**Hand-over after a college visit**

The automotive department teaches autonomous driving. It wants a seatless electric chassis on four road wheels, driven entirely by wire, with a rack for sensors and computer. Other colleges are asking too, so we expect 60 a year.

What they need:

- 500 kg payload on a flat deck no higher than 450 mm unladen, with 150 mm clear under the body when laden.
- 40 km/h, and the same behaviour in both directions. Laden, it climbs 10 % continuously and 30 % for a minute.
- Turning radius of 3.2 m at the outer wheel. Straight to full lock within 1 s, laden and standing still.
- At most 2.9 x 1.9 x 1.7 m with its wheels straight, and 700 kg with equipment, for their trailer.
- A 72 V traction supply, 70 km laden on level ground, and a recharge within 10 h from a 230 V, 10 A socket.
- An emergency stop, on the vehicle and by radio, that needs no software: within 25 m from 40 km/h, laden on the level. It must also hold on 30 %.
- All power can be cut from outside without a tool. Fuses can be reached with the load on.
- Their stock wheels: 17 x 7J, ET45, 5 x 114.3, bore 67.1, tyres 205/45 R17.
- One lidar that looks out at 1.25 m or higher, and two satellite antennas (5/8-11 thread) at least 1.8 m apart. Cameras, radar and ultrasonic probes as well.
- Closed test ground in dry weather, but with puddles and grit. No road approval.

They can pay about 45 000 euros for a complete vehicle.

We build small-series vehicles, with machining, composites, tube and sheet work, welding and electrical assembly. Our regular suppliers cover castings, forgings, mouldings, extrusions, gears, springs, printed parts, rubber and coatings.

# The design

## What one wheel has to bear

I budget 545 kg for the equipped chassis. A piece-by-piece estimate comes nearer 610 kg, so I size everything for 1110 kg laden.

- Standing: 1110 x 9.81 / 4 = 2.7 kN a wheel. Hard braking raises a leading wheel to about 4 kN.
- 30 % slope: 3.13 kN of weight and 0.16 kN of rolling drag, x 0.308 m / 4 = 253 N m a wheel. 10 % takes 96 N m.
- 40 km/h is 345 rpm on a 616 mm tyre.
- Braking at 0.9 grip: 3.6 kN at the ground.

## Four choices that fix the layout

| Question | Rejected | Chosen |
|---|---|---|
| Turning | One steered axle: 1900 mm wheelbase at a mean 27.5° gives 4.8 m | Both axles, opposed: 2.7 m |
| Drive | One motor an axle: 506 N m through a differential and two steered shafts, across the space of the steering gear | A direct-drive motor in each wheel |
| Body | Ladder of 60 mm tube under the battery: deck at about 439 mm, and it still needs a floor and sides against splash | Folded steel box: deck at 382 mm |
| Ends | Separate front and rear designs | One module, turned half round at the rear |

Equal modules suit driving both ways and the price: one set of drawings and fixtures serves 120 module frames a year. The kingpins therefore have no caster. Steering both axles alike also makes the vehicle crab.

## A low deck over the battery

The pack is 112 mm high and lies between two inner rails. Four 30 mm bearers cross 3 mm above it, under a 4 mm aluminium deck. The box's corners are cut off, because a square corner would come within about 15 mm of a tyre at full lock.

About 750 kg rests between the modules. That puts 7.36 kN / 2 x 0.325 m = 1.2 kN m on each module joint, or about 2.4 kN on each M12 screw of the lower row, and about a third more if the payload stands at one end. Eight screws and two dowels join each module.

## Motors inside the stock wheels

Each motor is rated at 120 N m and 350 rpm (4.4 kW), with a peak of 310 N m, against needs of 96 and 253 N m. There is no reducer. The stator sits on a fixed hollow shaft, and a steel ring with 32 magnets turns round it between two aluminium covers.

Cornering with 3.2 kN at the ground makes 986 N m over about 87 mm between the bearings' load centres. On the outer wheel, its own load eases the outboard 32006X to about 9 kN of radial load, against a static rating of some 44 kN, and brings the larger inboard bearing to about 13 kN. The cups sit in steel hubs, so that their fit holds when the aluminium warms.

The outer cover's neck, between its 160 mm boss and 144 mm recess, bends at every turn. Its roots have radii of 3 and 2 mm.

The price of this layout is unsprung mass: wheel, stator, magnets, ring, disc and caliper alone make 39 kg a corner.

## Steering at standstill

With the brakes on, I estimate 4 kN at each rack, mostly from the 63 mm scrub radius. A 1.6 N m motor through a 60:1 worm at 63 % gives 60 N m at the pinion. Over its 13 mm pitch radius that is 4.6 kN; the peak is 6.9 kN. At 300°/s the pinion turns its 242° to lock in 0.8 s.

A yoke behind the rack lands on a locked plug and takes the teeth's spreading force, 6.9 x tan 20° = 2.5 kN. The rack runs in two bronze bushes.

## Wishbones beside a narrow module

A beam axle would need slots more than 126 mm high through the module's sides, so each wheel hangs on two wishbones. The damper moves 64 mm for 126 mm at the wheel, so a 100 N/mm spring gives about 26 N/mm there. The payload sinks the body 47 mm and leaves 50 mm of bump.

Braking puts 3.6 x 418/248 = 6.1 kN on the lower ball. Through the 305 mm arm, with the spring's pull, one eye takes about 15 kN. The 20 mm pivot pin bends 20 mm from its mount: 15 000 x 20.3 / 779 = 390 MPa, so it is hardened shafting. An 8 mm doubler leads the load into the floor and tie tube.

## Stopping without software

Stop buttons, radio relay and controller switch lie in series with a safety relay. When the loop opens, drive, steering and brake-release supplies drop. Springs in the calipers then give 4 x 300 N m, or 3.9 kN at the road.

## Making sixty a year

The price rules out press tools and dies for our own pieces.

| Pieces | Material | Process and what it asks |
|---|---|---|
| Tray, rails, module tubs | S235, 3 and 4 mm | Laser and brake; bend reliefs, holes near bends drilled later |
| Doublers | S355, 8 mm | Laser, bevel milled to clear the tub's bend |
| Deck, covers, hatches | 5052, 3 and 4 mm | Laser and router; flat |
| Wishbones, mounts | 6061 | Milled from plate and bar |
| Knuckles | 7075 | Milled on four sides, keyway broached |
| Motor covers, rack tubes | 6061 | Turned |
| Rotor rings | S235 tube | Turned, screw holes drilled from both faces |
| Hubs; motor shafts | C45; 42CrMo4 | Turned; the shafts' seats ground |
| Racks, pinions | C45, 16MnCr5 | Toothed, hardened, ground |
| Sensor rack, deck bearers | 6063 slotted profile | Sawn to length |
| Controller case | PA12 | Powder printed |

Bought: wheels, stators, magnets, bearings, brakes, dampers, ball joints, worm gearmotors, battery, inverters, sensors and computer.

## Cables and hoses

Motor cables leave through the hollow shafts, and an elbow gland leads each away from the spring. Each brake hose loops to a clip on the knuckle's top, which points it inboard, away from the wheel. Inside, cables cross the rails and bulkheads through trimmed ports. The controller's harness has slack, so that it comes down through the floor while plugged in.

## Order of assembly and service

1. Press in the nuts, weld and coat the box and modules, then bolt them together.
2. Fit mounts and steering gears. Build the motors on the bench, with a fixture against the magnets' pull.
3. Fit dampers, lower arms, wheel carriers, upper arms and wheels.
4. Fit the middle box's electrics, lower in the battery with the isolator open, and close the deck.
5. Fit the rack with its sensors, then the modules' electrics, covers and sensor stands; align and calibrate.

The power box's fuses and the isolator's handle are at a cover in the left side, clear of the load.

## Check against the brief

- **Payload 500 kg:** to be load-tested. With the rack on, the free deck is mainly at its front end, and a full load there leaves the front wheels under 30 mm of bump. It must also rest on the inner rails, as only one bearer lies under it. A second bearer there, clear of the cables, must carry a load that stands between the rails; the load test has to include this, and show that no bearer bends down onto the battery.
- **Flat deck, 450 mm:** height met, 382. Flatness missed at the free front end: the radio aerial stands 15 mm up and the radar's lead crosses the deck. The aerial must move to the front module's cover, and the lead under the deck.
- **Clearance 150 mm laden:** met with a centred payload: 177 under the lowest screw heads, less some 15 as the tyres flatten. Missed with all of it at the front end, where only about 150, less the same, is left. Springs of 130 instead of 100 N/mm must cut the 74 mm that it sinks there to 57, which leaves about 152 on flattened tyres, to be measured under that load; the ride gets firmer.
- **40 km/h; 10 % and 30 %:** both climbs met by torque; motor heating to be tested. The speed isn't shown: 345 rpm, and more on flattened tyres, stands against 350 rated at 72 V. It must be worked out from the motor's curve at low battery voltage.
- **Both directions:** met by equal ends. Without caster, and behind worm gears, the wheels don't centre themselves.
- **Turning 3.2 m:** met, 2.7 by the mean angle and 3.1 at worst. The arms suit one steered axle, so opposed steering scrubs the tyres: the outer wheel turns 23° where 19° would be right.
- **Lock in 1 s:** 0.8 calculated; rack force to be tested.
- **Size:** met, 2560 x 1670 x 1460 mm of 2900 x 1900 x 1700.
- **Mass 700 kg:** met by both estimates, 545 and 610; to be weighed.
- **72 V:** met, with a 73.6 V pack.
- **70 km:** to be tested. Rolling takes 3.2 of 8.8 kWh.
- **Recharge in 10 h:** met, about 6 h at 1.5 kW.
- **Stop in 25 m:** 17.6 m plus reaction; to be tested.
- **Hold on 30 %:** met by calculation, 3.9 against 3.1 kN.
- **Power cut:** met, the isolator's outside handle cuts both batteries.
- **Fuses:** missed in part. Those of the power box and the charge inlet can be reached. The sensors' fuses lie under a cover on the deck, where a load may block them, and the controller's inside its case. Both sets must move into the power box, behind the left cover; its size and leads then have to be worked out again.
- **Stock wheels:** met: 45 mm offset, five studs on 114.3 mm, a 67 mm spigot in the 67.1 bore.
- **Lidar 1.25 m, antennas 1.8 m apart:** met, 1.38 and 2.04. The rack hides some low sky from the antennas; reception must be tested, and taller portals fitted if it fails. Four cameras, a radar and six probes are fitted.
- **Puddles and grit:** to be tested. The ramp covers have open vents; the modules' floors drain. The electric units in the modules and on the rear cover have no stated sealing, so we must specify sealed ones or shield them from splashes and grit.
- **45 000 euros:** not costed; parts and hours must be priced before release. Equal modules, folded sheet, sawn profile and bought drives serve it.

Two more places need watching: fatigue in the outer cover's neck, and the phase leads, which pass 1 mm from the turning inner cover and must be tied back against the stator's carrier, as a tie would rub in that gap. If the neck breaks, the wheel comes off, so its life must be calculated and then proved in a rotating bending test; a thicker neck would add weight.

The model that follows still has the old springs, fuse places and deck bearers, the aerial and radar lead on the deck, untied phase leads, and an outer cover whose life is unproven. Nobody should drive the vehicle before that cover has passed and the leads are tied. The other points must be settled too before we release it to you.

design.py (build123d, millimetres) builds the pieces and their assembly, and ends with product, the parts list, where each made piece names the folder of its shop programs. Its other words: bodies: what moves as one, the first standing still; joins: how the copies of a body hold; joints: a tree, each at 0 in the pose drawn; stops: copies that meet at the end of a range; loops: pins that close a linkage; couples: gears, screws, belts and cables; rolls: how it runs on the floor; springs: their two ends; cables: drawn only; order: each copy with the way it comes from, and how far; show: about six seconds of the product at work; along: threaded on before the wire is fixed; carries: the load of its use; yearly: how many are made in a year; spec: the ratings, loads, sizes and flows of such a product; drives: what moves each axis; tools: tool points with their payload. Part 1 of 5:

FILE: design.py
"""Drive-by-wire skateboard chassis: four hub motors, two steered axles on double wishbones, and a sensor rack."""

import math
from collections import defaultdict

from build123d import *


# ---- Axes. x forward, y left, z up. The rear module is the front one turned half round.
WHEELBASE, TRACK, TYRE_D = 1900, 1465, 616
AXLE_X, WHEEL_Y, AXLE_Z = WHEELBASE / 2, TRACK / 2, TYRE_D / 2
PIVOT_Y, LOWER_ARM, UPPER_ARM = 320, 315, 244  # the wishbones' pivots; pivot to ball
# The kingpin leans 15 degrees and meets the road 63 from the tyre's middle. It has no caster, as the chassis runs both ways on two equal modules
LOWER_BALL_Y, UPPER_BALL_Y, STEER_BALL_Y = 625, 560, 572
LOWER_BALL, UPPER_BALL, STEER_BALL, STEER_ARM = -138, 110, -85, 140  # from the axle
JACKING = (0.6, 1)  # degrees that the outer and the inner lower arm give at lock, as the leaning kingpin presses the tyre down
KINGPIN = math.hypot(LOWER_BALL_Y - UPPER_BALL_Y, UPPER_BALL - LOWER_BALL)
LOWER_DROOP, UPPER_DROOP = (math.acos((y - PIVOT_Y) / arm) for y, arm in ((LOWER_BALL_Y, LOWER_ARM), (UPPER_BALL_Y, UPPER_ARM)))
LOWER_Z = AXLE_Z + LOWER_BALL + LOWER_ARM * math.sin(LOWER_DROOP)
UPPER_Z = AXLE_Z + UPPER_BALL + UPPER_ARM * math.sin(UPPER_DROOP)
ARM_TRAVEL = (-5.3, 17)  # 29 down and 97 up at the wheel from unladen; the payload takes 47 of it
RACK_X, RACK_Z, RACK_TRAVEL = 790, 288, 55  # 31.6 degrees at the inner wheel and 23.4 at the outer: full Ackermann when one axle steers
TIE_ROD = math.dist((RACK_X, PIVOT_Y, RACK_Z), (AXLE_X - STEER_ARM, STEER_BALL_Y, AXLE_Z + STEER_BALL))

# ---- Centre box
BELLY_Z, TRAY_TOP, TRAY_T, TRAY_FLANGE = 230, 378, 3, 32
SIDE_X, SIDE_Y, JOINT_X, MODULE_Y = 450, 505, 625, 280
FLOOR_Z = BELLY_Z + TRAY_T
RAIL_Y, RAIL_T, RAIL_FLANGE = 246, 4, 38  # inner rails
RAIL_PORTS, RAIL_PORT, RAIL_PORT_Z = (-500, 0, 500), (90, 70, 20), 305  # cable ways: width, height, radius
CHASE_Y, CHASE_Z, CLIP_X, PEG_D = RAIL_Y - 5.5, (328, 338), (-400, -160, 160, 400), 6.5  # a pipe and a lead beside the battery
CLIP_Z = sum(CHASE_Z) / 2
DECK_BEARERS, BEARER_THREAD = (-330, -110, 110, 330), 20  # over the battery
OUTRIGGER_X, OUTRIGGER_Z, OUTRIGGER, OUTRIGGER_WALL, TUBE_VENT_D = 220, 353, 30, 2, 4
CENTRE_BULKHEAD_T, MODULE_BULKHEAD_T = 8, 12
BULKHEAD_BOLTS = [(y, z) for y in (-220, -70, 70, 220) for z in (254, 350)]
BULKHEAD_DOWELS, DOWEL_D, DOWEL_GRIP, DOWEL_PLAY = [(-220, 302), (220, 302)], 10, 0.03, 0.2
BULKHEAD_PORTS, BULKHEAD_PORT = [(-145, 295), (145, 295)], (100, 94, 25)
DECK_T, DECK_INSET, DECK_GROOVE, DECK_PITCH, DECK_GROOVES = 4, 6, (3, 0.8), 75, 12
DECK_Z = TRAY_TOP + DECK_T
DECK_REBATE, DECK_SEAL = (8, 2), (6, 3)  # width and depth under the deck's edge; its foam strip is squeezed by a third
AERIAL_AT = (545, 75)  # the receiver's
DECK_PORT, DECK_PORT_D = (-555, -20), 50
SIDE_SCREWS = [(x, s * 483) for x in (-400, 0, 400) for s in (-1, 1)]
CORNER_SCREWS = [(e * 543, s * 350) for e in (-1, 1) for s in (-1, 1)]
BASE_RAIL_Y, BASE_RAIL_X = 270, (-460, 260)
RAIL_SCREWS = [(x, s * BASE_RAIL_Y) for x in (-530, 530) for s in (-1, 1)]
BASE_SCREWS, FOOT_BRACKET_X = (-420, -100, 130), -350
PROBE_X, PROBE_Z, PROBE_D = 290, 305, 22.5
PROBE_PORT_D, LEAD_PORT_D = 20, 10
PROBE_BRACKET, PROBE_HAT, PROBE_T = (170, 66), (96, 56, 38, 50), 1.5  # length, height; foot, face, depth and height of the hat
PROBE_SCREWS = [(x, y) for x in (-70, 70) for y in (-15, 15)]
STOP_D, STOP_X, KEY_Z, SOCKET_D, SOCKET_X = 22.5, 120, 263, 44, -120  # stop button, key switch and charge socket on the left side
SOCKET_SCREWS = [(x, y) for x in (-26, 26) for y in (-26, 26)]
SERVICE_WINDOW, SERVICE_COVER, ISOLATOR_X = (130, 80), (164, 114), 35  # in the left side, before the fuses and the isolator
GASKET_T, GASKET_GAP = 1.5, 1.2  # flat rubber, free and squeezed
SERVICE_SCREWS = [(x, y) for x in (-72, 72) for y in (-47, 47)]
MAINS_EARTH, DRAIN_D = (-215, 420), 8
TRAY_DRAINS = [(e * x, s * y) for e in (-1, 1) for x, y in ((575, 215), (200, 475)) for s in (-1, 1)]

# ---- End modules
END_X, MODULE_TOP, KNEE_X, TUB_T, TUB_FLANGE, END_T, COVER_T = 1200, 530, 835, 4, 35, 3, 3
TUB_FLOOR, COVER_Z = BELLY_Z + TUB_T, MODULE_TOP + COVER_T
RAMP_ANGLE, RAMP = math.atan2(MODULE_TOP - TRAY_TOP, KNEE_X - JOINT_X), math.hypot(MODULE_TOP - TRAY_TOP, KNEE_X - JOINT_X)
BOOT_PORT_D, HOSE_PORT, SPARE_PORT, PORT_D = 80, (792, 397), (796, 450), 26
SMALL_PORT, SMALL_PORT_D = (1160, 500), 10  # spare, for a sensor's lead
MOTOR_PORT, MOTOR_PORT_D = (1050, 366), 34
TIE_TUBE, TIE_WALL, TIE_Z = 40, 3, 474
DOUBLER_W, DOUBLER_T, DOUBLER_BEVEL, DOUBLER_WINDOW, DOUBLER_WINDOW_Z = 150, 8, 4.5, (80, 90), 368  # behind the wishbones' mounts
TUB_DRAINS = [(x, s * 78) for x in (665, 1120) for s in (-1, 1)]
END_WINDOW, HATCH, HATCH_Z = (430, 140), (470, 180), 384
HATCH_SCREWS, LOCK = [(y, 464) for y in (-165, -55, 55, 165)], (0, 337)
FRONT_STOP = (-120, 400)
EARTH_STUD = (0, 253)
COVER_SCREWS = [(x, s * 258) for x in (860, 980, 1150) for s in (-1, 1)]
RAMP_SCREWS = [(u, s * 258) for u in (35, RAMP - 35) for s in (-1, 1)]
COVER_PORT = (1110, 110)
VENT_W, VENT_TOP = 4, 225
VENTS = [[(VENT_TOP, 60), (70, 60)], [(VENT_TOP, 0), (70, 0)], [(VENT_TOP, 100), (110, 100), (65, 140)], [(VENT_TOP, 140), (140, 140), (95, 180)]]
HOOD_Y, HOOD, HOOD_T, HOOD_EAR = 228, (56, 52, 66), 1.5, 22  # width, height, depth
HOOD_LEAD_Z = COVER_Z - 31
HOOD_SCREWS = [(x, y) for x in (-41, 41) for y in (-20, -42)]  # from the hood's top
LAMP_Y, LAMP_Z, LAMP = 200, 249, (230, 26, 18)
LAMP_BRACKET, LAMP_T, LAMP_SCREW_Z = (150, 30, 42), 2, 250
LAMP_BRACKET_SCREWS, LAMP_SCREWS = (-60, 60), (-50, 50)

# ---- Suspension
PIN_D, PIN_PLAY, EYE_D, EYE_IN, EYE_OUT, BUSH_D, BUSH_FLANGE = 20, 0.05, 42, 56, 92, 30, 2
END_PLAY, PIN_WASHER = 0.25, (34, 4)
PIN_HALF = EYE_OUT + 2 * END_PLAY
ARM_TIP_R, ARM_TIP_T, ARM_PAD, BALL_SEAT_D = 26, 28, 45, 38
DAMPER_ON_ARM, DAMPER_NECK, DAMPER_GAP, DAMPER_EAR = 215, 32, 11.2, 12
DAMPER_TOP, DAMPER_EYE_D = (38, 36), 28  # from the upper pivot
MOUNT_HALF, MOUNT_BACK, MOUNT_FOOT, MOUNT_BOSS_R = EYE_IN - BUSH_FLANGE - END_PLAY, MODULE_Y - PIVOT_Y, 30, 19
LOWER_MOUNT, UPPER_MOUNT = (-19, 52), (-32, 54)
LOWER_SCREWS, UPPER_SCREWS = ([(x, z) for x in (-36, 36) for z in rows] for rows in ((4, 38), (-18, 40)))
SET_SCREW_X, MOUNT_THREAD = 42, 20.5
STUD_D, STUD_SHOULDER, LUG, STUD_TAIL = 14, 28, 15, 19
ROD_STUD_D, ROD_END_SHOULDER, STEER_LUG, ROD_STUD_TAIL = 12, 24, 18, 16
KNUCKLE_FACE, KNUCKLE_T, KNUCKLE_HALF, EAR_FACE, KNUCKLE_EAR_T = -94, 48, 40, -107, 26  # the faces from the wheel's middle plane
KNUCKLE_BACK, LUG_HALF, LUG_WALL = KNUCKLE_FACE - KNUCKLE_T, 22, 9
CALIPER_SCREWS = [(70, -52), (70, 52)]
# A clip on the knuckle's top holds the brake hose, and points its loop inboard, away from the wheel
HOSE_D, HOSE_ANGLE, HOSE_SCREW_X, HOSE_SCREW_Z, HOSE_THREAD = 7, 40, -24, KNUCKLE_FACE - KNUCKLE_T / 2, 13
HOSE_CLIP_D, HOSE_CLIP_W, HOSE_CLIP_T, HOSE_CLIP_REACH = HOSE_D + 4, 15, 1.6, 16  # DIN 3016-1; from its screw to the hose
SPRING_WIRE, SPRING_D, SPRING_COILS, SPRING_PRELOAD, SPRING_TOP, SPRING_FOOT = 12, 71, 10, 19, 40, 72


def damper_length(lift=0.0):
    """Eye to eye, with the lower arm raised by so many degrees."""
    angle = math.radians(lift) - LOWER_DROOP
    return math.dist((DAMPER_TOP[0], UPPER_Z + DAMPER_TOP[1]), (DAMPER_ON_ARM * math.cos(angle), LOWER_Z + DAMPER_ON_ARM * math.sin(angle)))


def upper_lift(lift):
    """How far the upper arm then rises, in degrees."""
    angle = math.radians(lift) - LOWER_DROOP
    out, up = LOWER_ARM * math.cos(angle), LOWER_Z + LOWER_ARM * math.sin(angle) - UPPER_Z
    span = math.hypot(out, up)
    return math.degrees(math.atan2(up, out) + math.acos((UPPER_ARM ** 2 + span ** 2 - KINGPIN ** 2) / (2 * UPPER_ARM * span)) + UPPER_DROOP)


UPPER_TRAVEL = [round(upper_lift(lift), 2) for lift in ARM_TRAVEL]
DAMPER = damper_length()
DAMPER_OUT, DAMPER_IN = damper_length(ARM_TRAVEL[0]) - DAMPER, DAMPER - damper_length(ARM_TRAVEL[1])
SPRING_FITTED = DAMPER - SPRING_TOP - SPRING_FOOT

# ---- Hub motor and wheel. z runs outward from the wheel's middle plane; an outline is its start and (diameter, end) steps.
WHEEL_OFFSET, STUD_PCD, STUDS, SPIGOT_D = 45, 114.3, 5, 67  # wheel mounting 5 x 114.3, centre bore 67.1
MOTOR_D, RING_BORE, RING, MOTOR_PCD, MOTOR_SCREWS, COVER_FLANGE = 272, 250, (-51, 33), 261, 12, 8
STATOR_D, STATOR_BORE, STACK, TEETH, POLES = 240, 170, (-39, 21), 36, 32
SHAFT_SEAT_D, SHAFT_THREAD_D, CARRIER_BORE, CARRIER_Z = 40, 36, 40, (-34, 13)
# Two taper roller bearings, face to face: the cones' large faces. The shim behind the outboard one is chosen from the gauged stack for 0.05 to 0.1 of end play
INBOARD_CONE, OUTBOARD_CONE, SHIM = -50, 32, (42, 30.1, 0.5)
SHAFT = (-162, [(SHAFT_THREAD_D, -140), (SHAFT_SEAT_D - 0.07, KNUCKLE_FACE), (50.01, INBOARD_CONE), (57, CARRIER_Z[0]), (CARRIER_BORE + 0.06, 18), (36, OUTBOARD_CONE - SHIM[2]), (30.01, 48)])
SHAFT_GROOVES = [(33.6, -143, -140), (37.5, CARRIER_Z[1], CARRIER_Z[1] + 1.85)]  # thread relief; circlip DIN 471 40
SHAFT_BORE, SHAFT_BORE_END, LEAD_D, LEAD_Z, LEAD_SLANT = 20, -48, 10, -41, 30  # cable way: four holes slant from the collar into the bore
LEAD_SPOT_D, LEAD_SPOT_R = 11.5, 25  # each starts on a spot face square to it: its diameter, and its middle from the shaft's axis
ELBOW_THREAD, ELBOW_R, ELBOW_FOOT, ELBOW_REACH, ELBOW_ANGLE = (25, 10), 26, 5, 50, 35  # the gland M25x1.5 leads the cable away from the spring
SHAFT_KEYS = [(12, 40, -118, SHAFT_SEAT_D / 2 - 5), (12, 40, -11, CARRIER_BORE / 2 - 5)]  # DIN 6885: width, length, middle, floor
CARRIER = (CARRIER_Z[0], [(STATOR_BORE + 0.1, STACK[1]), (STATOR_BORE + 6, STACK[1] + 2)])
STATOR_KEY = (8, 36, -12, STATOR_BORE / 2 - 4)
CARRIER_HOLE_D, CARRIER_HOLE_R, CARRIER_HOLES = 40, 56, (150, 210, 270, 330, 30)
HALL_BOARD, HALL_AT, HALL_SCREWS, HALL_SPACER = (52, 30), 58, [(-21, 0), (21, 0)], 3
LIP, LIP_BORE, RECESS = 6, 236, 3  # the covers' spigots
PIN_ANGLE, COVER_PIN, COVER_PIN_HOLE = 180 / MOTOR_SCREWS, (4, 10), (4.1, 6)  # a dowel in each face of the ring clocks its cover
O_RING, O_RING_CORD, O_RING_GROOVE = 247, 2, 2.65  # squeezed 25 %, in a groove filled to 79 %
HUB_GROOVE, INNER_GROOVE = ((O_RING, z - O_RING_GROOVE / 2, z + O_RING_GROOVE / 2) for z in (RING[1] - LIP / 2, RING[0] + LIP / 2))
# Each bearing's cup is pressed into a steel hub, whose flange is clamped to the cover
HUB_FLANGE, HUB_SEAT_D, STUD_HOLE_D = (27, 35), 70, 12.5
WHEEL_HUB = (HUB_FLANGE[0], [(140, HUB_FLANGE[1]), (HUB_SEAT_D + 0.06, WHEEL_OFFSET - 1), (SPIGOT_D, 55)])
WHEEL_HUB_BORE = (HUB_FLANGE[0], [(57, HUB_FLANGE[1]), (54.96, OUTBOARD_CONE + 17), (48, 52)])  # cup 32006X, seat P7
HUB = (RING[1] - LIP, [(RING_BORE - 0.05, RING[1]), (MOTOR_D, RING[1] + COVER_FLANGE), (160, WHEEL_OFFSET)])
HUB_BORE = (HUB[0], [(LIP_BORE, HUB[0] + RECESS), (144, HUB_FLANGE[1]), (HUB_SEAT_D, WHEEL_OFFSET)])
# The neck between the wheel's boss and the hub's recess bends at every turn, so both roots are rounded: diameter, z, radius
BOSS_ROOT, RECESS_ROOT = (HUB[1][2][0], HUB[1][1][1], 3), (*HUB_BORE[1][1], 2)
DISC_D, DISC_Z, DISC_BORE, DISC_PCD, DISC_SCREWS = 240, (-87, -77), 76, 110, 10
DISC_FLANGE_D, DISC_FLANGE_Z, SLEEVE_D, SEAL_Z = 130, -69, 90, -76
CUP_BACK, CUP_SHOULDER_D, CAGE_ROOM = INBOARD_CONE - 20, 72, 4  # abutment DIN 5418 for the 32010X, whose cage stands out behind the cup
DISC_HUB = (-85, [(DISC_BORE - 0.05, DISC_Z[1]), (DISC_FLANGE_D, DISC_FLANGE_Z), (SLEEVE_D - 0.04, RING[0])])
DISC_HUB_BORE = (DISC_HUB[0], [(65, SEAL_Z), (58, CUP_BACK - CAGE_ROOM), (CUP_SHOULDER_D, CUP_BACK), (79.96, RING[0])])  # seal 50 x 65 x 8; cup 32010X, seat P7
INNER_COVER = (DISC_FLANGE_Z, [(DISC_FLANGE_D, RING[0] - COVER_FLANGE), (MOTOR_D, RING[0]), (RING_BORE - 0.05, RING[0] + LIP)])
INNER_BORE = (DISC_FLANGE_Z, [(SLEEVE_D, RING[0] + LIP - RECESS), (LIP_BORE, RING[0] + LIP)])
CALIPER_R, BRAKE_CAN = 104, (76, 24, 72)  # the piston's axis; the spring chamber's diameter, and its ends from the caliper's ears
RIM_R, BEAD_R, BEAD_Z, FORK_R, FORK_ANGLE, SPOKE_W = 233, 216, 89, 72, 21, 12
TREAD_GROOVES, SIPES, SIPE_SLANT = (-50, -17, 17, 50), 60, 20

# ---- Steering gear, about the middle of the rack
MODULE, PINION_TEETH, PINION_SHIFT, BACKLASH, FACE = 2, 13, 0.3, 0.06, 30
PITCH_R, RACK_PITCH_LINE, RACK_GAPS = MODULE * PINION_TEETH / 2, 7.5, 22
PINION_X = RACK_PITCH_LINE + PITCH_R + PINION_SHIFT * MODULE
PINION_TIP_D, PINION_TURN = MODULE * (PINION_TEETH + 2 + 2 * PINION_SHIFT), math.degrees(RACK_TRAVEL / PITCH_R)
RACK_BORE, RACK_PLAY, RACK_HALF, RACK_FLAT, RACK_BACK, ROD_THREAD = 30, 0.06, 292, 80, 12, 16
HOUSING_X, HOUSING_HALF, HOUSING_TOP, HOUSING_LEDGE, GEAR_FLOOR = (-62, 52, 112), 40, 48, 34, TUB_FLOOR - RACK_Z
LOWER_BEARING_Z, UPPER_BEARING_Z, GEARBOX_H = -32, 30, 78
LOWER_SEAT_D, UPPER_SEAT_D = 41.98, 46.98  # bearings 6302 and 6204, seats N7; the pinion slides into the lower one
PINION_WAY_D, PINION_WAY_END, LOWER_RELIEF_D = 43, LOWER_BEARING_Z + 13, 32
PINION = (LOWER_BEARING_Z, [(14.99, PINION_WAY_END), (20, -FACE / 2), (PINION_TIP_D, FACE / 2), (20, 27), (26, UPPER_BEARING_Z), (20.01, 48), (18.98, HOUSING_TOP + GEARBOX_H)])
PINION_EDGE, NECK_R, PINION_GROOVE, PINION_KEY = 0.6, 1, (19, 44, 45.3), (6, 45, 90, 6)
# The brass holder keeps the encoder's magnet 7 clear of the pinion's steel
HOLDER_SOCKET, MAGNET, MAGNET_POCKET_D = (8, 8), (6, 3), 6.1
HOLDER = (1 - HOLDER_SOCKET[1], [(HOLDER_SOCKET[0] - 0.06, 0), (12, 10)])
HOLDER_TOP = HOLDER[1][-1][1]
GEARBOX_SCREWS, WORM_AT, WORM_RATIO = [(x, y) for x in (-49, 82) for y in (-32, 32)], (50, 42), 60
STEER_MOTOR_Y, ENCODER_SCREWS = (62, 180, 214), [(-8, -23), (-8, 23)]
HOUSING_SCREWS = [(x, y) for x in (-40, 36) for y in (-27, 27)]
TUBE_SEAT_D, TUBE_D, TUBE_END, RACK_BUSH = 38, 44, RACK_HALF - RACK_TRAVEL - 1, (34, 25)
TUBE = (22, [(TUBE_SEAT_D + 0.07, HOUSING_HALF), (TUBE_D - 1, 130), (TUBE_D - 0.05, TUBE_END)])
TUBE_BORE = (22, [(32, TUBE_END - RACK_BUSH[1]), (RACK_BUSH[0], TUBE_END)])
AIR_GROOVE_W, AIR_GROOVE_FLOOR = 5, RACK_BORE / 2 + 0.8  # two grooves along each bush let the air pass from one bellows to the other
PEDESTAL_Y, PEDESTAL, PEDESTAL_SCREWS = 190, (60, 22), (-18, 18)
YOKE_D, YOKE_BACK, YOKE_POCKET, YOKE_LIFT, YOKE_FREE = 20, 40, (13, 16), 0.1, 24  # the plug is set to YOKE_LIFT behind the yoke, and locked
YOKE_SPRING, PLUG_D, PLUG_L, PLUG_THREAD = YOKE_POCKET[1] + YOKE_LIFT, 22, 30, 24

# ---- Rack and stands, of slotted profile 30 x 30, slot 8
PROFILE, SLOT, SLOT_LIP, SLOT_ROOM, SLOT_DEPTH, CORE_D = 30, 8.2, 2.2, 16.5, 9, 6.8
BRACKET, BRACKET_W, BRACKET_T, BRACKET_HOLE = 35, 28, 4, 21
SHELF_BRACKETS, PARKED_SCREWS = (-160, 80), (-15, 15)  # on the right base rail; in the right top rail, for a side sensor
POST_X, POST_Y, POST, MID_RAIL_Z = 225, 480, 660, 755
RACK_FOOT = DECK_Z + 2 * PROFILE
RACK_TOP = RACK_FOOT + POST
TOWER_Y, TOWER_POST, TOWER_RAIL_Z = 100, 220, 1213
TOWER_TOP = RACK_TOP + TOWER_POST + PROFILE
PORTAL_X, PORTAL_Y, PORTAL_LEG, MAST_X, MAST, MAST_HEAD, BEARER, BEARER_BRACKET_Y = 1020, 85, 140, 1195, 370, 100, 560, 180
PORTAL_TOP = COVER_Z + 2 * PROFILE + PORTAL_LEG
LIDAR_PLATE, LIDAR_SCREW_Y, LIDAR_PINS = (110, 170, 6), 70, (-44, 44)
# A round pin places the lidar and a diamond pin clocks it, so the distance of its two holes may be 0.15 off either way
DIAMOND_PIN, DIAMOND_LAND, DIAMOND_FLANK = (0, [(4, 5), (3.98, 10)]), 1, 30  # shank and head; the flanks' angle to the line through both lands
ANTENNA_PLATE, FOOT, FOOT_SCREW_Y = (110, 150, 4), (64, 8), 22
STEM_THREAD, STEM_PITCH = 15.875, 25.4 / 11  # antenna thread 5/8-11
STEM, STEM_GROOVE = (-FOOT[1], [(FOOT[0], 0), (20, 72), (STEM_THREAD, 90)]), (12.6, 72, 76)
CAMERA_X, CAMERA_FOOT = 134, 26
SIGN, SIGN_SCREWS = (990, 360, 4), [(y, z) for y in (-POST_Y, POST_Y) for z in (-110, 110)]
TRAY_X, TRAY_Y, SHELF_T, ISOLATOR, ISOLATOR_Y = (-335, 390), (-240, 50), 4, 20, (-220, 30)
SHELF_Z = RACK_FOOT + ISOLATOR + SHELF_T
COMPUTER, COMPUTER_AT = (370, 180, 168), (-120, -80)
STAND, STAND_AT, STAND_T, STAND_HOLE_D, STAND_LEG, STAND_FOOT = (230, 140, 150), (245, -130), 2, 84, 106, 22
STAND_SCREWS = [(-126, -45), (-126, 45), (60, -81), (60, 81)]
CLEAR_COVER, CLEAR_AT, CLEAR_T = (250, 260, 160), (-475, -20), 3
CLEAR_SCREWS = [(x, s * 148) for x in (-90, 90) for s in (-1, 1)]

# ---- Cased units: size and place. Most have four M5 holes in the ears of their base.
EAR, EAR_T = 18, 3
BATTERY, BATTERY_SCREWS = (960, 460, 112), [(x, y) for x in (-400, -200, 200, 400) for y in (-200, 200)]
POWER_RECESS, BUS_RECESS = (260, 105), (100, 55)  # in the pack's sides, open to the top: its plugs lie in them
POWER_BOX, CHARGER, CONVERTER, RECEIVER = (270, 150, 110), (150, 140, 60), (130, 130, 60), (90, 70, 32)
BAY_Y, BAY_X = 378, 345
BAY_UNITS = [("Power box", POWER_BOX, (0, BAY_Y)), ("Charger", CHARGER, (-BAY_X, BAY_Y)), ("Converter", CONVERTER, (BAY_X, BAY_Y)),
             ("Converter", CONVERTER, (-BAY_X, -BAY_Y)), ("Receiver", RECEIVER, (BAY_X, -BAY_Y))]
CONTROLLER, CONTROLLER_AT, CONTROLLER_SPACER = (130, 90), (0, -BAY_Y), 6
CONTROLLER_SCREWS = [(x, y) for x in (-59, 59) for y in (-39, 39)]
CASE_ROOM, CASE_T, CASE_FLANGE = (140, 100, 21), 3, (178, 138, 6)
HEADER, HEADER_FLANGE, HEADER_AT, HEADER_TOP = (60, 24), (82, 34, 3), (0, -28), 40  # the board's sealed 35-way socket; its top from the lid
HEADER_SCREWS, HEADER_WINDOW, HEADER_PITCH = [(-36, 0), (36, 0)], (61.6, 25.6), 4
HARNESS_PLUG, HARNESS_PLUG_Z = (64, 28), (27, 54)
CASE_STUDS = [(x, y) for x in (-82, 0, 82) for y in (-62, 62)]
CORD_WAY, CORD_D, CORD_GROOVE = (149, 109, 12), 3, (4, 2.3)  # squeezed 23 %, in a groove filled to 77 %
BELLY_WINDOW, BELLY_LID = (186, 146), (230, 190)  # the controller drops out through the floor
BELLY_SCREWS = [(e * 104, s * 50) for e in (-1, 1) for s in (-1, 1)] + [(0, s * 84) for s in (-1, 1)]
INVERTER, INVERTER_AT = (140, 140, 62), (1100, 165)
AUXILIARY, AUXILIARY_AT = (140, 120, 170), (1100, 0)  # brake unit in front, 12 V battery at the rear
SWITCH_BOX, SWITCH_BOX_AT, NAVIGATOR, NAVIGATOR_AT = (96, 90, 34), (902, 185), (96, 120, 32), (902, 0)
FUSION_BOX, FUSION_AT, ROUTER = (110, 150, 55), (-440, -20), (130, 110, 58)
HANDSET_AT, TABLET_AT, TABLET_W = (-480, 195), (-95, 248), 290

X, Y, Z = Vector(1, 0, 0), Vector(0, 1, 0), Vector(0, 0, 1)
WORM = Vector(WORM_AT[0], 0, WORM_AT[1])
BOTTOM = (Align.CENTER, Align.CENTER, Align.MIN)
CLEARANCE = {3: 3.4, 4: 4.5, 5: 5.5, 6: 6.6, 8: 9, 10: 11, 12: 13.5}
EDGE_BREAK = 0.3  # the chamfer on the cut edges of deck, covers, hatches, end plates, shelf and wishbones; they are drawn square
CLINCH = {5: 6.4, 6: 8.7}  # holes for self-clinching nuts
PITCH = {3: 0.5, 4: 0.7, 5: 0.8, 6: 1, 8: 1.25, 10: 1.5, 12: 1.75}


# ================================================================ Features

def plane(origin=(0, 0, 0), z=Z, x=None):
    """A plane through origin that faces z."""
    z = Vector(z).normalized()
    return Plane(origin=origin, z_dir=z, x_dir=x if x is not None else X - z * z.X if abs(z.X) < 0.9 else Y - z * z.Y)


def at(origin=(0, 0, 0), z=Z, x=None):
    return Location(plane(origin, z, x))


def polar(r, angles):
    return [(r * math.cos(math.radians(a)), r * math.sin(math.radians(a))) for a in angles]


def bolt_circle(d, count, start=0):
    return polar(d / 2, [start + 360 * k / count for k in range(count)])


def shifted(points, by):
    return [(x + by[0], y + by[1]) for x, y in points]


def level(points, z):
    return [(x, y, z) for x, y in points]


def ear_holes(size, centre=(0, 0)):
    """The four screws of a cased unit."""
    return shifted([(e * (size[0] + EAR) / 2, s * (size[1] / 2 - 12)) for e in (-1, 1) for s in (-1, 1)], centre)


def block(xs, ys, zs, mode=Mode.ADD):
    with Locations((sum(xs) / 2, sum(ys) / 2, sum(zs) / 2)):
        Box(*(abs(b - a) for a, b in (xs, ys, zs)), mode=mode)


def bosses(points, way, d, length, mode=Mode.ADD):
    """Cylinders that start at the points and run along way."""
    with Locations(*(at(p, way) for p in points)):
        Cylinder(d / 2, length, align=BOTTOM, mode=mode)


def holes(points, way, d, depth):
    bosses(points, way, d, depth, Mode.SUBTRACT)


def tapped(points, way, d, depth, pitch=None):
    """Blind threads, drilled three pitches deeper."""
    pitch = pitch or PITCH[d]
    holes(points, way, d, depth)
    holes(points, way, round(d - pitch + 1e-6, 1), depth + 3 * pitch)


def outline(points, radii=None):
    """A sketch through the points; radii rounds the corners of those numbers."""
    with BuildSketch() as sketch:
        Polygon(*points, align=None)
        for k, r in (radii or {}).items():
            fillet(sketch.vertices().sort_by_distance((*points[k], 0))[0], r)
    return sketch.sketch


def beside(points, t):
    """The line that runs t to the left of the points."""
    lefts = [Z.cross(Vector(*b) - Vector(*a)).normalized() for a, b in zip(points, points[1:])]
    moved = [Vector(*p) + (a + b) * (t / (1 + a.dot(b))) for p, a, b in zip(points, [lefts[0], *lefts], [*lefts, lefts[-1]])]
    return [(p.X, p.Y) for p in moved]


def folded(points, t, r=None):
    """The section of a bent sheet: one face runs through the points, the metal lies to their left, the inside radius is r."""
    r, last, radii = r or t, 2 * len(points) - 1, {}
    for k in range(1, len(points) - 1):
        left = (Vector(*points[k]) - Vector(*points[k - 1])).cross(Vector(*points[k + 1]) - Vector(*points[k])).Z > 0
        radii[k], radii[last - k] = (r + t, r) if left else (r, r + t)
    return outline([*points, *reversed(beside(points, t))], radii)


def pad(sketch, on, length, mode=Mode.ADD):
    """Extrudes a sketch from the plane, along its normal."""
    extrude(on * sketch, length, dir=on.z_dir, mode=mode)


def shoulders(steps, inside=False, edge=0.5):
    """The (radius, z) line of a turned outline or bore, with every standing edge chamfered."""
    z, line = steps[0], []
    radii = [d / 2 for d, _ in steps[1]]
    way = 1 if inside else -1
    for k, (d, end) in enumerate(steps[1]):
        r = d / 2
        drops = [edge if j in (-1, len(radii)) else min(edge, way * (radii[j] - r)) for j in (k - 1, k + 1)]
        line += [(r + way * drops[0], z), (r, z + drops[0])] if drops[0] > 0.05 else [(r, z)]
        line += [(r, end - drops[1]), (r + way * drops[1], end)] if drops[1] > 0.05 else [(r, end)]
        z = end
    return [p for p, q in zip(line, [None, *line]) if q is None or math.dist(p, q) > 1e-6]


def lathe(points, radii=None, mode=Mode.ADD):
    """Revolves a (radius, z) outline about Z."""
    revolve(Plane.XZ * outline(points, radii), Axis.Z, mode=mode)


def turn(steps, inside=False, edge=0.5):
    """Revolves a stepped outline, or takes out a stepped bore."""
    line = shoulders(steps, inside, edge)
    if inside == "blind":
        line[-2:] = [(steps[1][-1][0] / 2, steps[1][-1][1])]
    lathe([(0, line[0][1]), *line, (0, line[-1][1])], mode=Mode.SUBTRACT if inside else Mode.ADD)


def ring(outer, inner, z0, z1, mode=Mode.ADD):
    lathe([(inner / 2, z0), (outer / 2, z0), (outer / 2, z1), (inner / 2, z1)], mode=mode)


def seat(point, way, d, depth, through=False):
    """A bore with a lead-in at its mouth, and at its far end too if it goes through."""
    far = [(d / 2, depth - 0.5), (d / 2 + 0.5, depth)] if through else [(d / 2, depth)]
    on = plane(point, way)
    revolve(on * (Plane.XZ * outline([(0, 0), (d / 2 + 0.5, 0), (d / 2, 0.5), *far, (0, depth)])), Axis(point, way), mode=Mode.SUBTRACT)


def hexagon(flats, z0, z1, mode=Mode.ADD):
    pad(outline(bolt_circle(flats / math.cos(math.pi / 6), 6)), Plane.XY.offset(z0), z1 - z0, mode)


def keyseat(width, length, middle, floor, side=-Y):
    """A DIN 6885 A key's seat on that side of a shaft."""
    with BuildSketch() as slot:
        SlotOverall(length, width)
    pad(slot.sketch, plane(side * floor + Z * middle, side, Z), 10, Mode.SUBTRACT)


def slab(size, r, on, length, mode=Mode.ADD):
    """Extrudes a rounded rectangle that is centred on the plane."""
    with BuildSketch() as sketch:
        RectangleRounded(size[0], size[1], r)
    pad(sketch.sketch, on, length, mode)


def tangent(point, centre, r, side):
    """Where a line from the point touches the circle, on its left (1) or right (-1)."""
    angle = math.atan2(point[1] - centre[1], point[0] - centre[0]) - side * math.acos(r / math.dist(point, centre))
    return centre[0] + r * math.cos(angle), centre[1] + r * math.sin(angle)


# ================================================================ Plugs of the bought units: place on the case, way out, diameter

PLUG, END_SIGNS = 12, {"front": 1, "rear": -1}


def panel(size, way, **sockets):
    """Plugs on one wall of a case, each as (place along the wall, height, diameter)."""
    wall = way * abs(way.dot(Vector(size))) / 2
    return {name: (wall + (Y if way.X else X) * u + Z * z, way, d) for name, (u, z, d) in sockets.items()}


FEEDS = {"right": (-46, 72, 19), "left": (-25, 72, 19), "auxiliary": (-46, 97, 17), "steering": (-25, 97, 14), "release_left": (12, 97, 8), "release_right": (26, 97, 8)}  # to each end module
POWER_PLUGS = {**panel(POWER_BOX, -Y, plus=(-20, 72, 24), minus=(20, 72, 24)),
               **panel(POWER_BOX, X, converter_high=(-30, 30, 13), converter_low=(20, 30, 17), control=(-5, 72, 12), side_stop=(48, 72, 9), key=(48, 30, 9), front_stop=(-7, 97, 11)),
               **panel(POWER_BOX, -X, charger=(-30, 30, 13), sensors=(-7, 97, 11), inlet=(48, 82, 9)),
               **{f"{end}_{name}": socket for end, e in END_SIGNS.items() for name, socket in panel(POWER_BOX, e * X, **FEEDS).items()}}
BATTERY_PLUGS = {**{name: (Vector(e * POWER_RECESS[0] / 2, BATTERY[1] / 2 - 65, 72), -e * X, 24) for name, e in (("plus", -1), ("minus", 1))},
                 "bus": (Vector(0, BUS_RECESS[1] - BATTERY[1] / 2, 72), -Y, 10)}
CHARGER_PLUGS = panel(CHARGER, X, out=(-30, 30, 13), mains=(30, 30, 13))
CONVERTER_PLUGS = panel(CONVERTER, -X, high=(-30, 30, 13), low=(20, 30, 17))
RECEIVER_PLUGS = {**panel(RECEIVER, -X, bus=(0, 18, 10)), **panel(RECEIVER, X, aerial=(0, 18, 8))}
INVERTER_PLUGS = {**panel(INVERTER, -X, supply=(0, 18, 20), left=(45, 48, 10), right=(-45, 48, 10)), "motor": (Vector(MOTOR_PORT[0] - INVERTER_AT[0], 0, INVERTER[2]), Z, 28),
                  "earth": (Vector(40, 0, INVERTER[2]), Z, 8)}
AUXILIARY_PLUGS = panel(AUXILIARY, -X, supply=(0, 24, 17))
BRAKE_OUTLETS = {"front_pipe": (34, 98, 10), "rear_pipe": (14, 83, 10)}
BRAKE_PLUGS = {**AUXILIARY_PLUGS, **panel(AUXILIARY, -X, bus=(-35, 30, 10)),
               **panel(AUXILIARY, -X, **{f"{name}_{side}": (s * y, z, d) for name, (y, z, d) in BRAKE_OUTLETS.items() for side, s in (("left", 1), ("right", -1))})}
CAP_Y = sum(STEER_MOTOR_Y[1:]) / 2
STEER_PLUGS = {"supply": (WORM + Vector(-42, CAP_Y, 20), -X, 15), "bus_in": (WORM + Vector(-42, CAP_Y, -6), -X, 11), "bus_out": (WORM + Vector(42, CAP_Y, -6), X, 11),
               "encoder": (WORM + Vector(0, CAP_Y, 42), Z, 8)}
ENCODER_PLUGS = {"lead": (Vector(0, 18, 20), Y, 8)}
# Each cable leaves the back of the harness plug from cavities of its own: toward which end, in which column from that end, in which row
HARNESS = {"receiver": (1, 0, 0), "front_bus": (1, 0, 1), "front_right_lamp": (1, 1, 0), "front_left_lamp": (1, 1, 1), "right_headlamp": (1, 2, 0), "left_headlamp": (1, 2, 1), "power": (1, 3, 0),
           "battery": (-1, 0, 0), "rear_bus": (-1, 0, 1), "rear_right_lamp": (-1, 1, 0), "rear_left_lamp": (-1, 1, 1), "computer": (-1, 2, 0)}
CONTROLLER_PLUGS = {name: (Vector(e * 8.5 * (3 - column), 5 - 10 * row, HARNESS_PLUG_Z[1] - PLUG), Z, 0) for name, (e, column, row) in HARNESS.items()}
FUSION_PLUGS = {**panel(FUSION_BOX, -X, supply=(8, 20, 14), bus=(-8, 20, 11), camera=(-8, 40, 9), navigator=(40, 30, 10), probes=(-45, 30, 10)),
                **panel(FUSION_BOX, X, power=(-45, 30, 12), data=(-10, 30, 10), video=(20, 30, 8), radar=(50, 30, 9))}
COMPUTER_PLUGS = {**panel(COMPUTER, -X, power=(-55, 50, 12), data=(-15, 85, 10), video=(30, 60, 8), tablet=(55, 120, 8)), **panel(COMPUTER, Y, lidar=(-83, 30, 12), tower=(-60, 30, 8)),
                  **panel(COMPUTER, X, router=(-50, 82, 11), right=(-64, 45, 8), left=(60, 45, 8), router_power=(-30, 100, 9))}
ROUTER_PLUGS = panel(ROUTER, -Y, data=(25, 28, 11), power=(-10, 28, 9))
NAVIGATOR_PLUGS = {**panel(NAVIGATOR, X, rear=(-20, 18, 8), front=(20, 18, 8)), **panel(NAVIGATOR, -X, bus=(0, 18, 10))}
SWITCH_PLUGS = {**panel(SWITCH_BOX, X, **{f"probe_{k}": (12 * k - 18, 16, 8) for k in range(4)}), **panel(SWITCH_BOX, -X, bus=(0, 16, 10))}
LIDAR_PLUGS = {"lead": (Vector(-50, 0, 13), -X, 12)}
ANTENNA_PLUGS = {"lead": (Vector(27, 0, 12), -Z, 8)}
CAMERA_PLUGS, MAST_CAMERA_PLUGS = ({"lead": (Vector(14 * e, CAMERA_FOOT, 28), e * X, 7)} for e in (-1, 1))
RADAR_PLUGS = {"lead": (Vector(-29, -35, 18), -X, 10)}


# ================================================================ Centre box

def tray_corners(y=MODULE_Y):
    """The centre box seen from above, anticlockwise."""
    half = [(-JOINT_X, -y), (-SIDE_X, -SIDE_Y), (SIDE_X, -SIDE_Y), (JOINT_X, -y)]
    return half + [(-a, -b) for a, b in half]


def tray_plan(inset):
    """The same."""
    half = beside(tray_corners()[:4], inset)
    slide = lambda p, q: (math.copysign(JOINT_X, p[0]), p[1] + (q[1] - p[1]) * (math.copysign(JOINT_X, p[0]) - p[0]) / (q[0] - p[0]))
    half = [slide(half[0], half[1]), half[1], half[2], slide(half[3], half[2])]
    return half + [(-a, -b) for a, b in half]


SIDE_NUTS = {s: [(x + u, PROBE_Z + v) for x in (-PROBE_X, PROBE_X) for u, v in PROBE_SCREWS] for s in (-1, 1)}
SIDE_NUTS[1] += shifted(SOCKET_SCREWS, (SOCKET_X, PROBE_Z)) + shifted(SERVICE_SCREWS, (0, PROBE_Z))
BAY_NUTS = [p for _, size, centre in BAY_UNITS for p in ear_holes(size, centre)]


def make_centre_tray():
    """Floor, two sides and four corner walls with their flanges, folded from one sheet."""
    # The upright seams, the flanges' mitres and the bends' reliefs are welded tight and dressed flush; their beads are left out
    t, height, corners = TRAY_T, TRAY_TOP - BELLY_Z, tray_corners()
    with BuildPart() as tray:
        pad(outline(tray_plan(2 * t)), Plane.XY.offset(BELLY_Z), t)
        for k, ends, flange in [(k + half, ends, flange) for half in (0, 4) for k, ends, flange in ((0, (1, 5), (12, 4)), (1, (5, 5), (4, 4)), (2, (5, 1), (4, 12)))]:
            a, b = Vector(*corners[k], BELLY_Z), Vector(*corners[k + 1], BELLY_Z)
            along, length = (b - a).normalized(), (b - a).length
            across = lambda start: plane(a + along * start, along, Z.cross(along))
            gaps = [min(end, 1.7) for end in ends]
            pad(folded([(0, 3 * t), (0, 0), (2 * t + 1e-6, 0)], t), across(ends[0]), length - sum(ends))
            pad(outline([(0, 3 * t), (t, 3 * t), (t, height - 3 * t), (0, height - 3 * t)]), across(gaps[0]), length - sum(gaps))
            pad(folded([(TRAY_FLANGE, height), (0, height), (0, height - 3 * t)], t), across(flange[0]), length - sum(flange))
            for start in [start for start, end in zip((1, length - 10.5), ends) if end == 1]:  # beside a bulkhead the wall stands to full height
                pad(outline([(0, height - 3 * t), (t, height - 3 * t), (t, height), (0, height)]), across(start), 9.5)
        for corner, inside in [pair for pair in zip(corners, tray_plan(TRAY_FLANGE + 2)) if abs(pair[0][0]) == SIDE_X]:
            with BuildSketch(Plane.XY.offset(TRAY_TOP)):
                SlotCenterPoint(((corner[0] + inside[0]) / 2, (corner[1] + inside[1]) / 2), inside, 1.5)
            extrude(amount=-t, mode=Mode.SUBTRACT)
        block((2 * t + 5 - JOINT_X, JOINT_X - 2 * t - 5), (-RAIL_Y - RAIL_FLANGE - 1, RAIL_Y + RAIL_FLANGE + 1), (TRAY_TOP - t, TRAY_TOP), Mode.SUBTRACT)
        holes(level(SIDE_SCREWS + CORNER_SCREWS, TRAY_TOP), -Z, CLINCH[6], t)
        for s in (-1, 1):
            holes([(x, s * SIDE_Y, z) for x, z in SIDE_NUTS[s]], -s * Y, CLINCH[5], t)
            holes([(x, s * SIDE_Y, PROBE_Z) for x in (-PROBE_X, PROBE_X)], -s * Y, PROBE_PORT_D, t)
        holes([(STOP_X, SIDE_Y, z) for z in (PROBE_Z, KEY_Z)], -Y, STOP_D, t)
        holes([(SOCKET_X, SIDE_Y, PROBE_Z)], -Y, SOCKET_D, t)
        slab(SERVICE_WINDOW, 15, plane((0, SIDE_Y, PROBE_Z), -Y), t, Mode.SUBTRACT)
        slab(BELLY_WINDOW, 10, plane((*CONTROLLER_AT, BELLY_Z)), t, Mode.SUBTRACT)
        holes(level(BATTERY_SCREWS, BELLY_Z), Z, CLEARANCE[10], t)
        holes(level(BAY_NUTS + shifted(BELLY_SCREWS, CONTROLLER_AT), BELLY_Z), Z, CLINCH[5], t)
        holes([(*MAINS_EARTH, BELLY_Z)], Z, CLEARANCE[5], t)
        holes(level(TRAY_DRAINS, BELLY_Z), Z, DRAIN_D, t)
    return tray.part


def make_service_cover():
    with BuildPart() as cover:
        slab(SERVICE_COVER, 8, Plane.XY, COVER_T)
        holes(level(SERVICE_SCREWS, 0), Z, CLEARANCE[5], COVER_T)
        holes([(ISOLATOR_X, 0, 0)], Z, STOP_D, COVER_T)
    return cover.part


def make_service_gasket():
    with BuildPart() as gasket:
        slab(SERVICE_COVER, 8, Plane.XY, GASKET_T)
        slab(SERVICE_WINDOW, 15, Plane.XY, GASKET_T, Mode.SUBTRACT)
        holes(level(SERVICE_SCREWS, 0), Z, CLEARANCE[5], GASKET_T)
    return gasket.part


def make_belly_lid():
    """It carries the controller board and its case on self-clinching studs, which leave no hole open."""
    with BuildPart() as lid:
        slab(BELLY_LID, 10, Plane.XY, TRAY_T)
        for points, d in ((BELLY_SCREWS, CLEARANCE[5]), (CONTROLLER_SCREWS, 3), (CASE_STUDS, 4)):
            holes(level(points, 0), Z, d, TRAY_T)
    return lid.part


CASE_TOP, BOARD_TOP, HEADER_SEAT = CASE_ROOM[2] + CASE_T, CONTROLLER_SPACER + 1.6, CASE_ROOM[2] - GASKET_GAP


def make_controller_case():
    """A hood with a sealing cord in its flange, and a window for the board's socket."""
    (length, width, r), (groove, deep) = CORD_WAY, CORD_GROOVE
    with BuildPart() as case:
        slab(CASE_FLANGE, 7, Plane.XY, CASE_FLANGE[2])
        slab([v + 2 * CASE_T for v in CASE_ROOM], 8 + CASE_T, Plane.XY, CASE_TOP)
        slab(CASE_ROOM, 8, Plane.XY, CASE_ROOM[2], Mode.SUBTRACT)
        with BuildSketch():
            RectangleRounded(length + groove, width + groove, r + groove / 2)
            RectangleRounded(length - groove, width - groove, r - groove / 2, mode=Mode.SUBTRACT)
        extrude(amount=deep, mode=Mode.SUBTRACT)
        holes(level(CASE_STUDS, 0), Z, CLEARANCE[4], CASE_FLANGE[2])
        slab(HEADER_WINDOW, 3, plane((*HEADER_AT, CASE_TOP), -Z), CASE_T, Mode.SUBTRACT)
        holes(level(shifted(HEADER_SCREWS, HEADER_AT), CASE_TOP), -Z, CLEARANCE[3], CASE_T)
    return case.part


def make_inner_rail():
    """An angle from bulkhead to bulkhead; the same piece serves both sides. Its web's inner face is y = 0."""
    half = JOINT_X - CENTRE_BULKHEAD_T
    with BuildPart() as rail:
        pad(folded([(RAIL_FLANGE, TRAY_TOP), (0, TRAY_TOP), (0, FLOOR_Z)], RAIL_T), Plane.YZ.offset(-half), 2 * half)
        with BuildSketch(Plane.XZ):
            with Locations([(x, RAIL_PORT_Z) for x in RAIL_PORTS]):
                RectangleRounded(*RAIL_PORT)
        extrude(amount=-RAIL_T, mode=Mode.SUBTRACT)
        places = {*(x for x, _ in RAIL_SCREWS), *BASE_SCREWS, *(-x for x in BASE_SCREWS)}
        holes([(x, BASE_RAIL_Y - RAIL_Y, TRAY_TOP) for x in sorted(places)], -Z, CLINCH[6], RAIL_T)
        holes([(x, 0, TRAY_TOP - PROFILE / 2) for x in DECK_BEARERS], Y, CLEARANCE[8], RAIL_T)
        holes([(x, 0, CLIP_Z) for x in CLIP_X], Y, PEG_D, RAIL_T)
    return rail.part


OUTRIGGER_L, TIE_L = SIDE_Y - TRAY_T - RAIL_Y - RAIL_T, 2 * (MODULE_Y - TUB_T - DOUBLER_T)


def square_tube(side, wall, length):
    """With a vent, since both ends are welded shut."""
    with BuildPart() as tube:
        with BuildSketch():
            RectangleRounded(side, side, 2 * wall)
            RectangleRounded(side - 2 * wall, side - 2 * wall, wall, mode=Mode.SUBTRACT)
        extrude(amount=length)
        holes([(0, -side / 2, length / 2)], Y, TUBE_VENT_D, wall)
    return tube.part


def make_outrigger():
    return square_tube(OUTRIGGER, OUTRIGGER_WALL, OUTRIGGER_L)


def bulkhead(half, foot, top, t, bolt_d, dowel_d):
    """Drawn in (y, z) of the vehicle, thickness along z."""
    with BuildPart() as plate:
        with BuildSketch():
            Polygon((5 - half, foot), (half - 5, foot), (half, foot + 5), (half, top), (-half, top), (-half, foot + 5), align=None)
            with Locations(BULKHEAD_PORTS):
                RectangleRounded(*BULKHEAD_PORT, mode=Mode.SUBTRACT)
        extrude(amount=t)
        holes(level(BULKHEAD_BOLTS, 0), Z, bolt_d, t)
        holes(level(BULKHEAD_DOWELS, 0), Z, dowel_d, t)
    return plate.part


def make_centre_bulkhead():
    return bulkhead(MODULE_Y - 1.5, FLOOR_Z, TRAY_TOP, CENTRE_BULKHEAD_T, CLEARANCE[12], DOWEL_D + DOWEL_PLAY)

DECK_LINES = [(k - (DECK_GROOVES - 1) / 2) * DECK_PITCH for k in range(DECK_GROOVES)]


def deck_groove_end(y):
    """The grooves stop 30 short of the deck's edge."""
    return round(min(JOINT_X, SIDE_X + (SIDE_Y - abs(y)) * (JOINT_X - SIDE_X) / (SIDE_Y - MODULE_Y))) - 30


DECK_NUTS = shifted(CLEAR_SCREWS, CLEAR_AT) + ear_holes(FUSION_BOX, FUSION_AT)
FOOT_BRACKET_NUTS = [(FOOT_BRACKET_X, s * (BASE_RAIL_Y + PROFILE / 2 + BRACKET_HOLE)) for s in (-1, 1)]


def deck_plan(inset=0):
    with BuildSketch() as plan:
        add(outline(tray_plan(DECK_INSET), dict.fromkeys(range(8), 12)))
        if inset:
            offset(amount=-inset)
    return plan.sketch


def deck_blank():
    with BuildPart() as blank:
        pad(deck_plan(), Plane.XY, DECK_T)
        holes(level(SIDE_SCREWS + CORNER_SCREWS + RAIL_SCREWS + [(x, s * BASE_RAIL_Y) for x in BASE_SCREWS for s in (-1, 1)], 0), Z, CLEARANCE[6], DECK_T)
        holes(level(DECK_NUTS, 0), Z, CLINCH[5], DECK_T)
        holes(level(FOOT_BRACKET_NUTS, 0), Z, CLINCH[6], DECK_T)
        holes([(*DECK_PORT, 0)], Z, DECK_PORT_D, DECK_T)
        holes([(*AERIAL_AT, 0)], Z, 10.5, DECK_T)
    return blank.part


def make_deck():
    with BuildPart() as deck:
        add(deck_blank())
        pad(deck_plan() - deck_plan(DECK_REBATE[0]), Plane.XY, DECK_REBATE[1], Mode.SUBTRACT)
        with BuildSketch(Plane.XY.offset(DECK_T)):
            for y in DECK_LINES:
                with Locations((0, y)):
                    SlotCenterToCenter(2 * deck_groove_end(y), DECK_GROOVE[0])
        extrude(amount=-DECK_GROOVE[1], mode=Mode.SUBTRACT)
    return deck.part


def make_deck_seal():
    """As stuck into the deck's rebate."""
    edge = (DECK_REBATE[0] - DECK_SEAL[0]) / 2
    with BuildPart() as seal:
        pad(deck_plan(edge) - deck_plan(edge + DECK_SEAL[0]), Plane.XY.offset(DECK_REBATE[1] - DECK_SEAL[1]), DECK_SEAL[1])
    return seal.part


def make_probe_bracket():
    """The hat that holds an ultrasonic probe off the side."""
    (length, height), (foot, face, depth, waist), t = PROBE_BRACKET, PROBE_HAT, PROBE_T
    with BuildPart() as bracket:
        line = [(-length / 2, 0), (-foot / 2, 0), (-face / 2, depth - t), (face / 2, depth - t), (foot / 2, 0), (length / 2, 0)]
        pad(folded(line, t), Plane.XZ.offset(-height / 2), height)
        for s in (-1, 1):
            slab((foot + 12, height), 3, plane((0, s * (waist + height) / 2, 0)), depth, Mode.SUBTRACT)
        fillet([e for e in bracket.edges().filter_by(Axis.Z) if abs(e.center().X) > length / 2 - 0.1], 10)
        holes(level(PROBE_SCREWS, 0), Z, CLEARANCE[5], t)
        holes([(0, 0, depth)], -Z, PROBE_D, t)
    return bracket.part


# ================================================================ End modules

def on_ramp(u, y=0.0, up=0.0):
    """A point u up the ramp, and so far above it."""
    return Vector(JOINT_X + u * math.cos(RAMP_ANGLE) - up * math.sin(RAMP_ANGLE), y, TRAY_TOP + u * math.sin(RAMP_ANGLE) + up * math.cos(RAMP_ANGLE))


RAMP_WAY, RAMP_UP = on_ramp(1) - on_ramp(0), on_ramp(0, 0, 1) - on_ramp(0)
TUB_NUTS = ear_holes(AUXILIARY, AUXILIARY_AT) + [(x, s * y) for x, y in ear_holes(INVERTER, INVERTER_AT) for s in (-1, 1)]


def make_module_tub():
    """Floor and both sides, with flanges along the ramp and the top, folded from one sheet."""
    t, end, edge = TUB_T, END_X - END_T, 2 * TUB_T
    knee = on_ramp(RAMP - edge * math.tan(RAMP_ANGLE / 2), 0, -edge)
    with BuildPart() as tub:
        pad(folded([(-MODULE_Y, BELLY_Z + 3 * t), (-MODULE_Y, BELLY_Z), (0, BELLY_Z)], t), Plane.YZ.offset(JOINT_X), end - JOINT_X)
        side = [(JOINT_X, BELLY_Z + 3 * t), (end, BELLY_Z + 3 * t), (end, knee.Z), (knee.X, knee.Z), (JOINT_X, TRAY_TOP - edge / math.cos(RAMP_ANGLE))]
        pad(outline(side), Plane.XZ.offset(MODULE_Y - t), t)
        flange = folded([(TUB_FLANGE - MODULE_Y, 0), (-MODULE_Y, 0), (-MODULE_Y, -3 * t)], t)
        pad(flange, plane((KNEE_X + 4, 0, MODULE_TOP), X, Y), end - KNEE_X - 4)
        pad(flange, plane(on_ramp(6), RAMP_WAY, Y), RAMP - 10)
        wall = lambda points: [(x, -MODULE_Y, z) for x, z in points]
        holes(wall([(RACK_X, RACK_Z)]), Y, BOOT_PORT_D, t)
        holes(wall([SPARE_PORT]), Y, PORT_D, t)
        holes(wall([SMALL_PORT]), Y, SMALL_PORT_D, t)
        holes(wall([MOTOR_PORT]), Y, MOTOR_PORT_D, t)
        holes(wall([HOSE_PORT]), Y, 10.5, t)
        holes(wall(shifted(MOUNT_BOLTS, (AXLE_X, 0))), Y, CLEARANCE[10], t)
        holes([(x, y, MODULE_TOP) for x, y in COVER_SCREWS if y < 0], -Z, CLINCH[5], t)
        holes([on_ramp(u, y) for u, y in RAMP_SCREWS if y < 0], -RAMP_UP, CLINCH[5], t)
        mirror(about=Plane.XZ)
        feet = HOUSING_SCREWS + [(x, s * PEDESTAL_Y) for x in PEDESTAL_SCREWS for s in (-1, 1)]
        holes(level(shifted(feet, (RACK_X, 0)), BELLY_Z), Z, CLEARANCE[8], t)
        holes(level(TUB_NUTS, BELLY_Z), Z, CLINCH[5], t)
        holes(level(TUB_DRAINS, BELLY_Z), Z, DRAIN_D, t)
    return tub.part


def make_module_bulkhead():
    return bulkhead(MODULE_Y - TUB_T, TUB_FLOOR, TRAY_TOP - 2, MODULE_BULKHEAD_T, 12, DOWEL_D - DOWEL_GRIP)


MOUNT_BOLTS = shifted(LOWER_SCREWS, (0, LOWER_Z)) + shifted(UPPER_SCREWS, (0, UPPER_Z))


def make_doubler():
    """It leads the wishbones' loads into the floor and the tie tube. y up; the bevel clears the tub's bend."""
    top = MODULE_TOP - 2 * TUB_T
    with BuildPart() as plate:
        block((-DOUBLER_W / 2, DOUBLER_W / 2), (TUB_FLOOR, top), (0, DOUBLER_T))
        chamfer(plate.edges().filter_by(Axis.X).group_by(Axis.Y)[0].sort_by(Axis.Z)[-1], DOUBLER_BEVEL)
        slab(DOUBLER_WINDOW, 25, plane((0, DOUBLER_WINDOW_Z, 0)), DOUBLER_T, Mode.SUBTRACT)
        holes(level(MOUNT_BOLTS, 0), Z, CLEARANCE[10], DOUBLER_T)
    return plate.part


def make_tie_tube():
    return square_tube(TIE_TUBE, TIE_WALL, TIE_L)


LAMP_BRACKET_Y = MODULE_Y - 5 - LAMP_BRACKET[0] / 2
END_NUTS = HATCH_SCREWS + [p for s in (-1, 1) for p in shifted(HOOD_SCREWS, (s * HOOD_Y, COVER_Z)) + [(s * LAMP_BRACKET_Y + u, LAMP_SCREW_Z) for u in LAMP_BRACKET_SCREWS]]


def make_end_plate():
    """Drawn in (y, z) of the vehicle, thickness along z."""
    with BuildPart() as plate:
        with BuildSketch():
            with Locations((0, (BELLY_Z + MODULE_TOP) / 2)):
                RectangleRounded(2 * MODULE_Y, MODULE_TOP - BELLY_Z, 2 * TUB_T)
            with Locations((0, HATCH_Z)):
                RectangleRounded(*END_WINDOW, 15, mode=Mode.SUBTRACT)
        extrude(amount=END_T)
        holes(level(END_NUTS, 0), Z, CLINCH[5], END_T)
        holes([(*EARTH_STUD, 0)], Z, CLEARANCE[5], END_T)
        holes([(s * HOOD_Y, HOOD_LEAD_Z, 0) for s in (-1, 1)] + [(s * LAMP_BRACKET_Y, LAMP_SCREW_Z, 0) for s in (-1, 1)], Z, LEAD_PORT_D, END_T)
    return plate.part


def hatch(ports):
    with BuildPart() as panel:
        with BuildSketch():
            with Locations((0, HATCH_Z)):
                RectangleRounded(*HATCH, 6)
        extrude(amount=COVER_T)
        holes(level(HATCH_SCREWS, 0), Z, CLEARANCE[5], COVER_T)
        holes(level(ports, 0), Z, STOP_D, COVER_T)
    return panel.part


def make_rear_hatch():
    return hatch([LOCK])


def make_front_hatch():
    return hatch([LOCK, FRONT_STOP])


COVER_HALF, BRACKET_REACH = MODULE_Y - 2 * TUB_T, PROFILE / 2 + BRACKET_HOLE
FRONT_CLINCH = [(x - BRACKET_REACH, s * BEARER_BRACKET_Y) for x in (PORTAL_X, MAST_X) for s in (-1, 1)]
REAR_CLINCH = [(PORTAL_X + BRACKET_REACH, s * BEARER_BRACKET_Y) for s in (-1, 1)]
REAR_UNITS = ear_holes(SWITCH_BOX, SWITCH_BOX_AT) + ear_holes(NAVIGATOR, NAVIGATOR_AT)
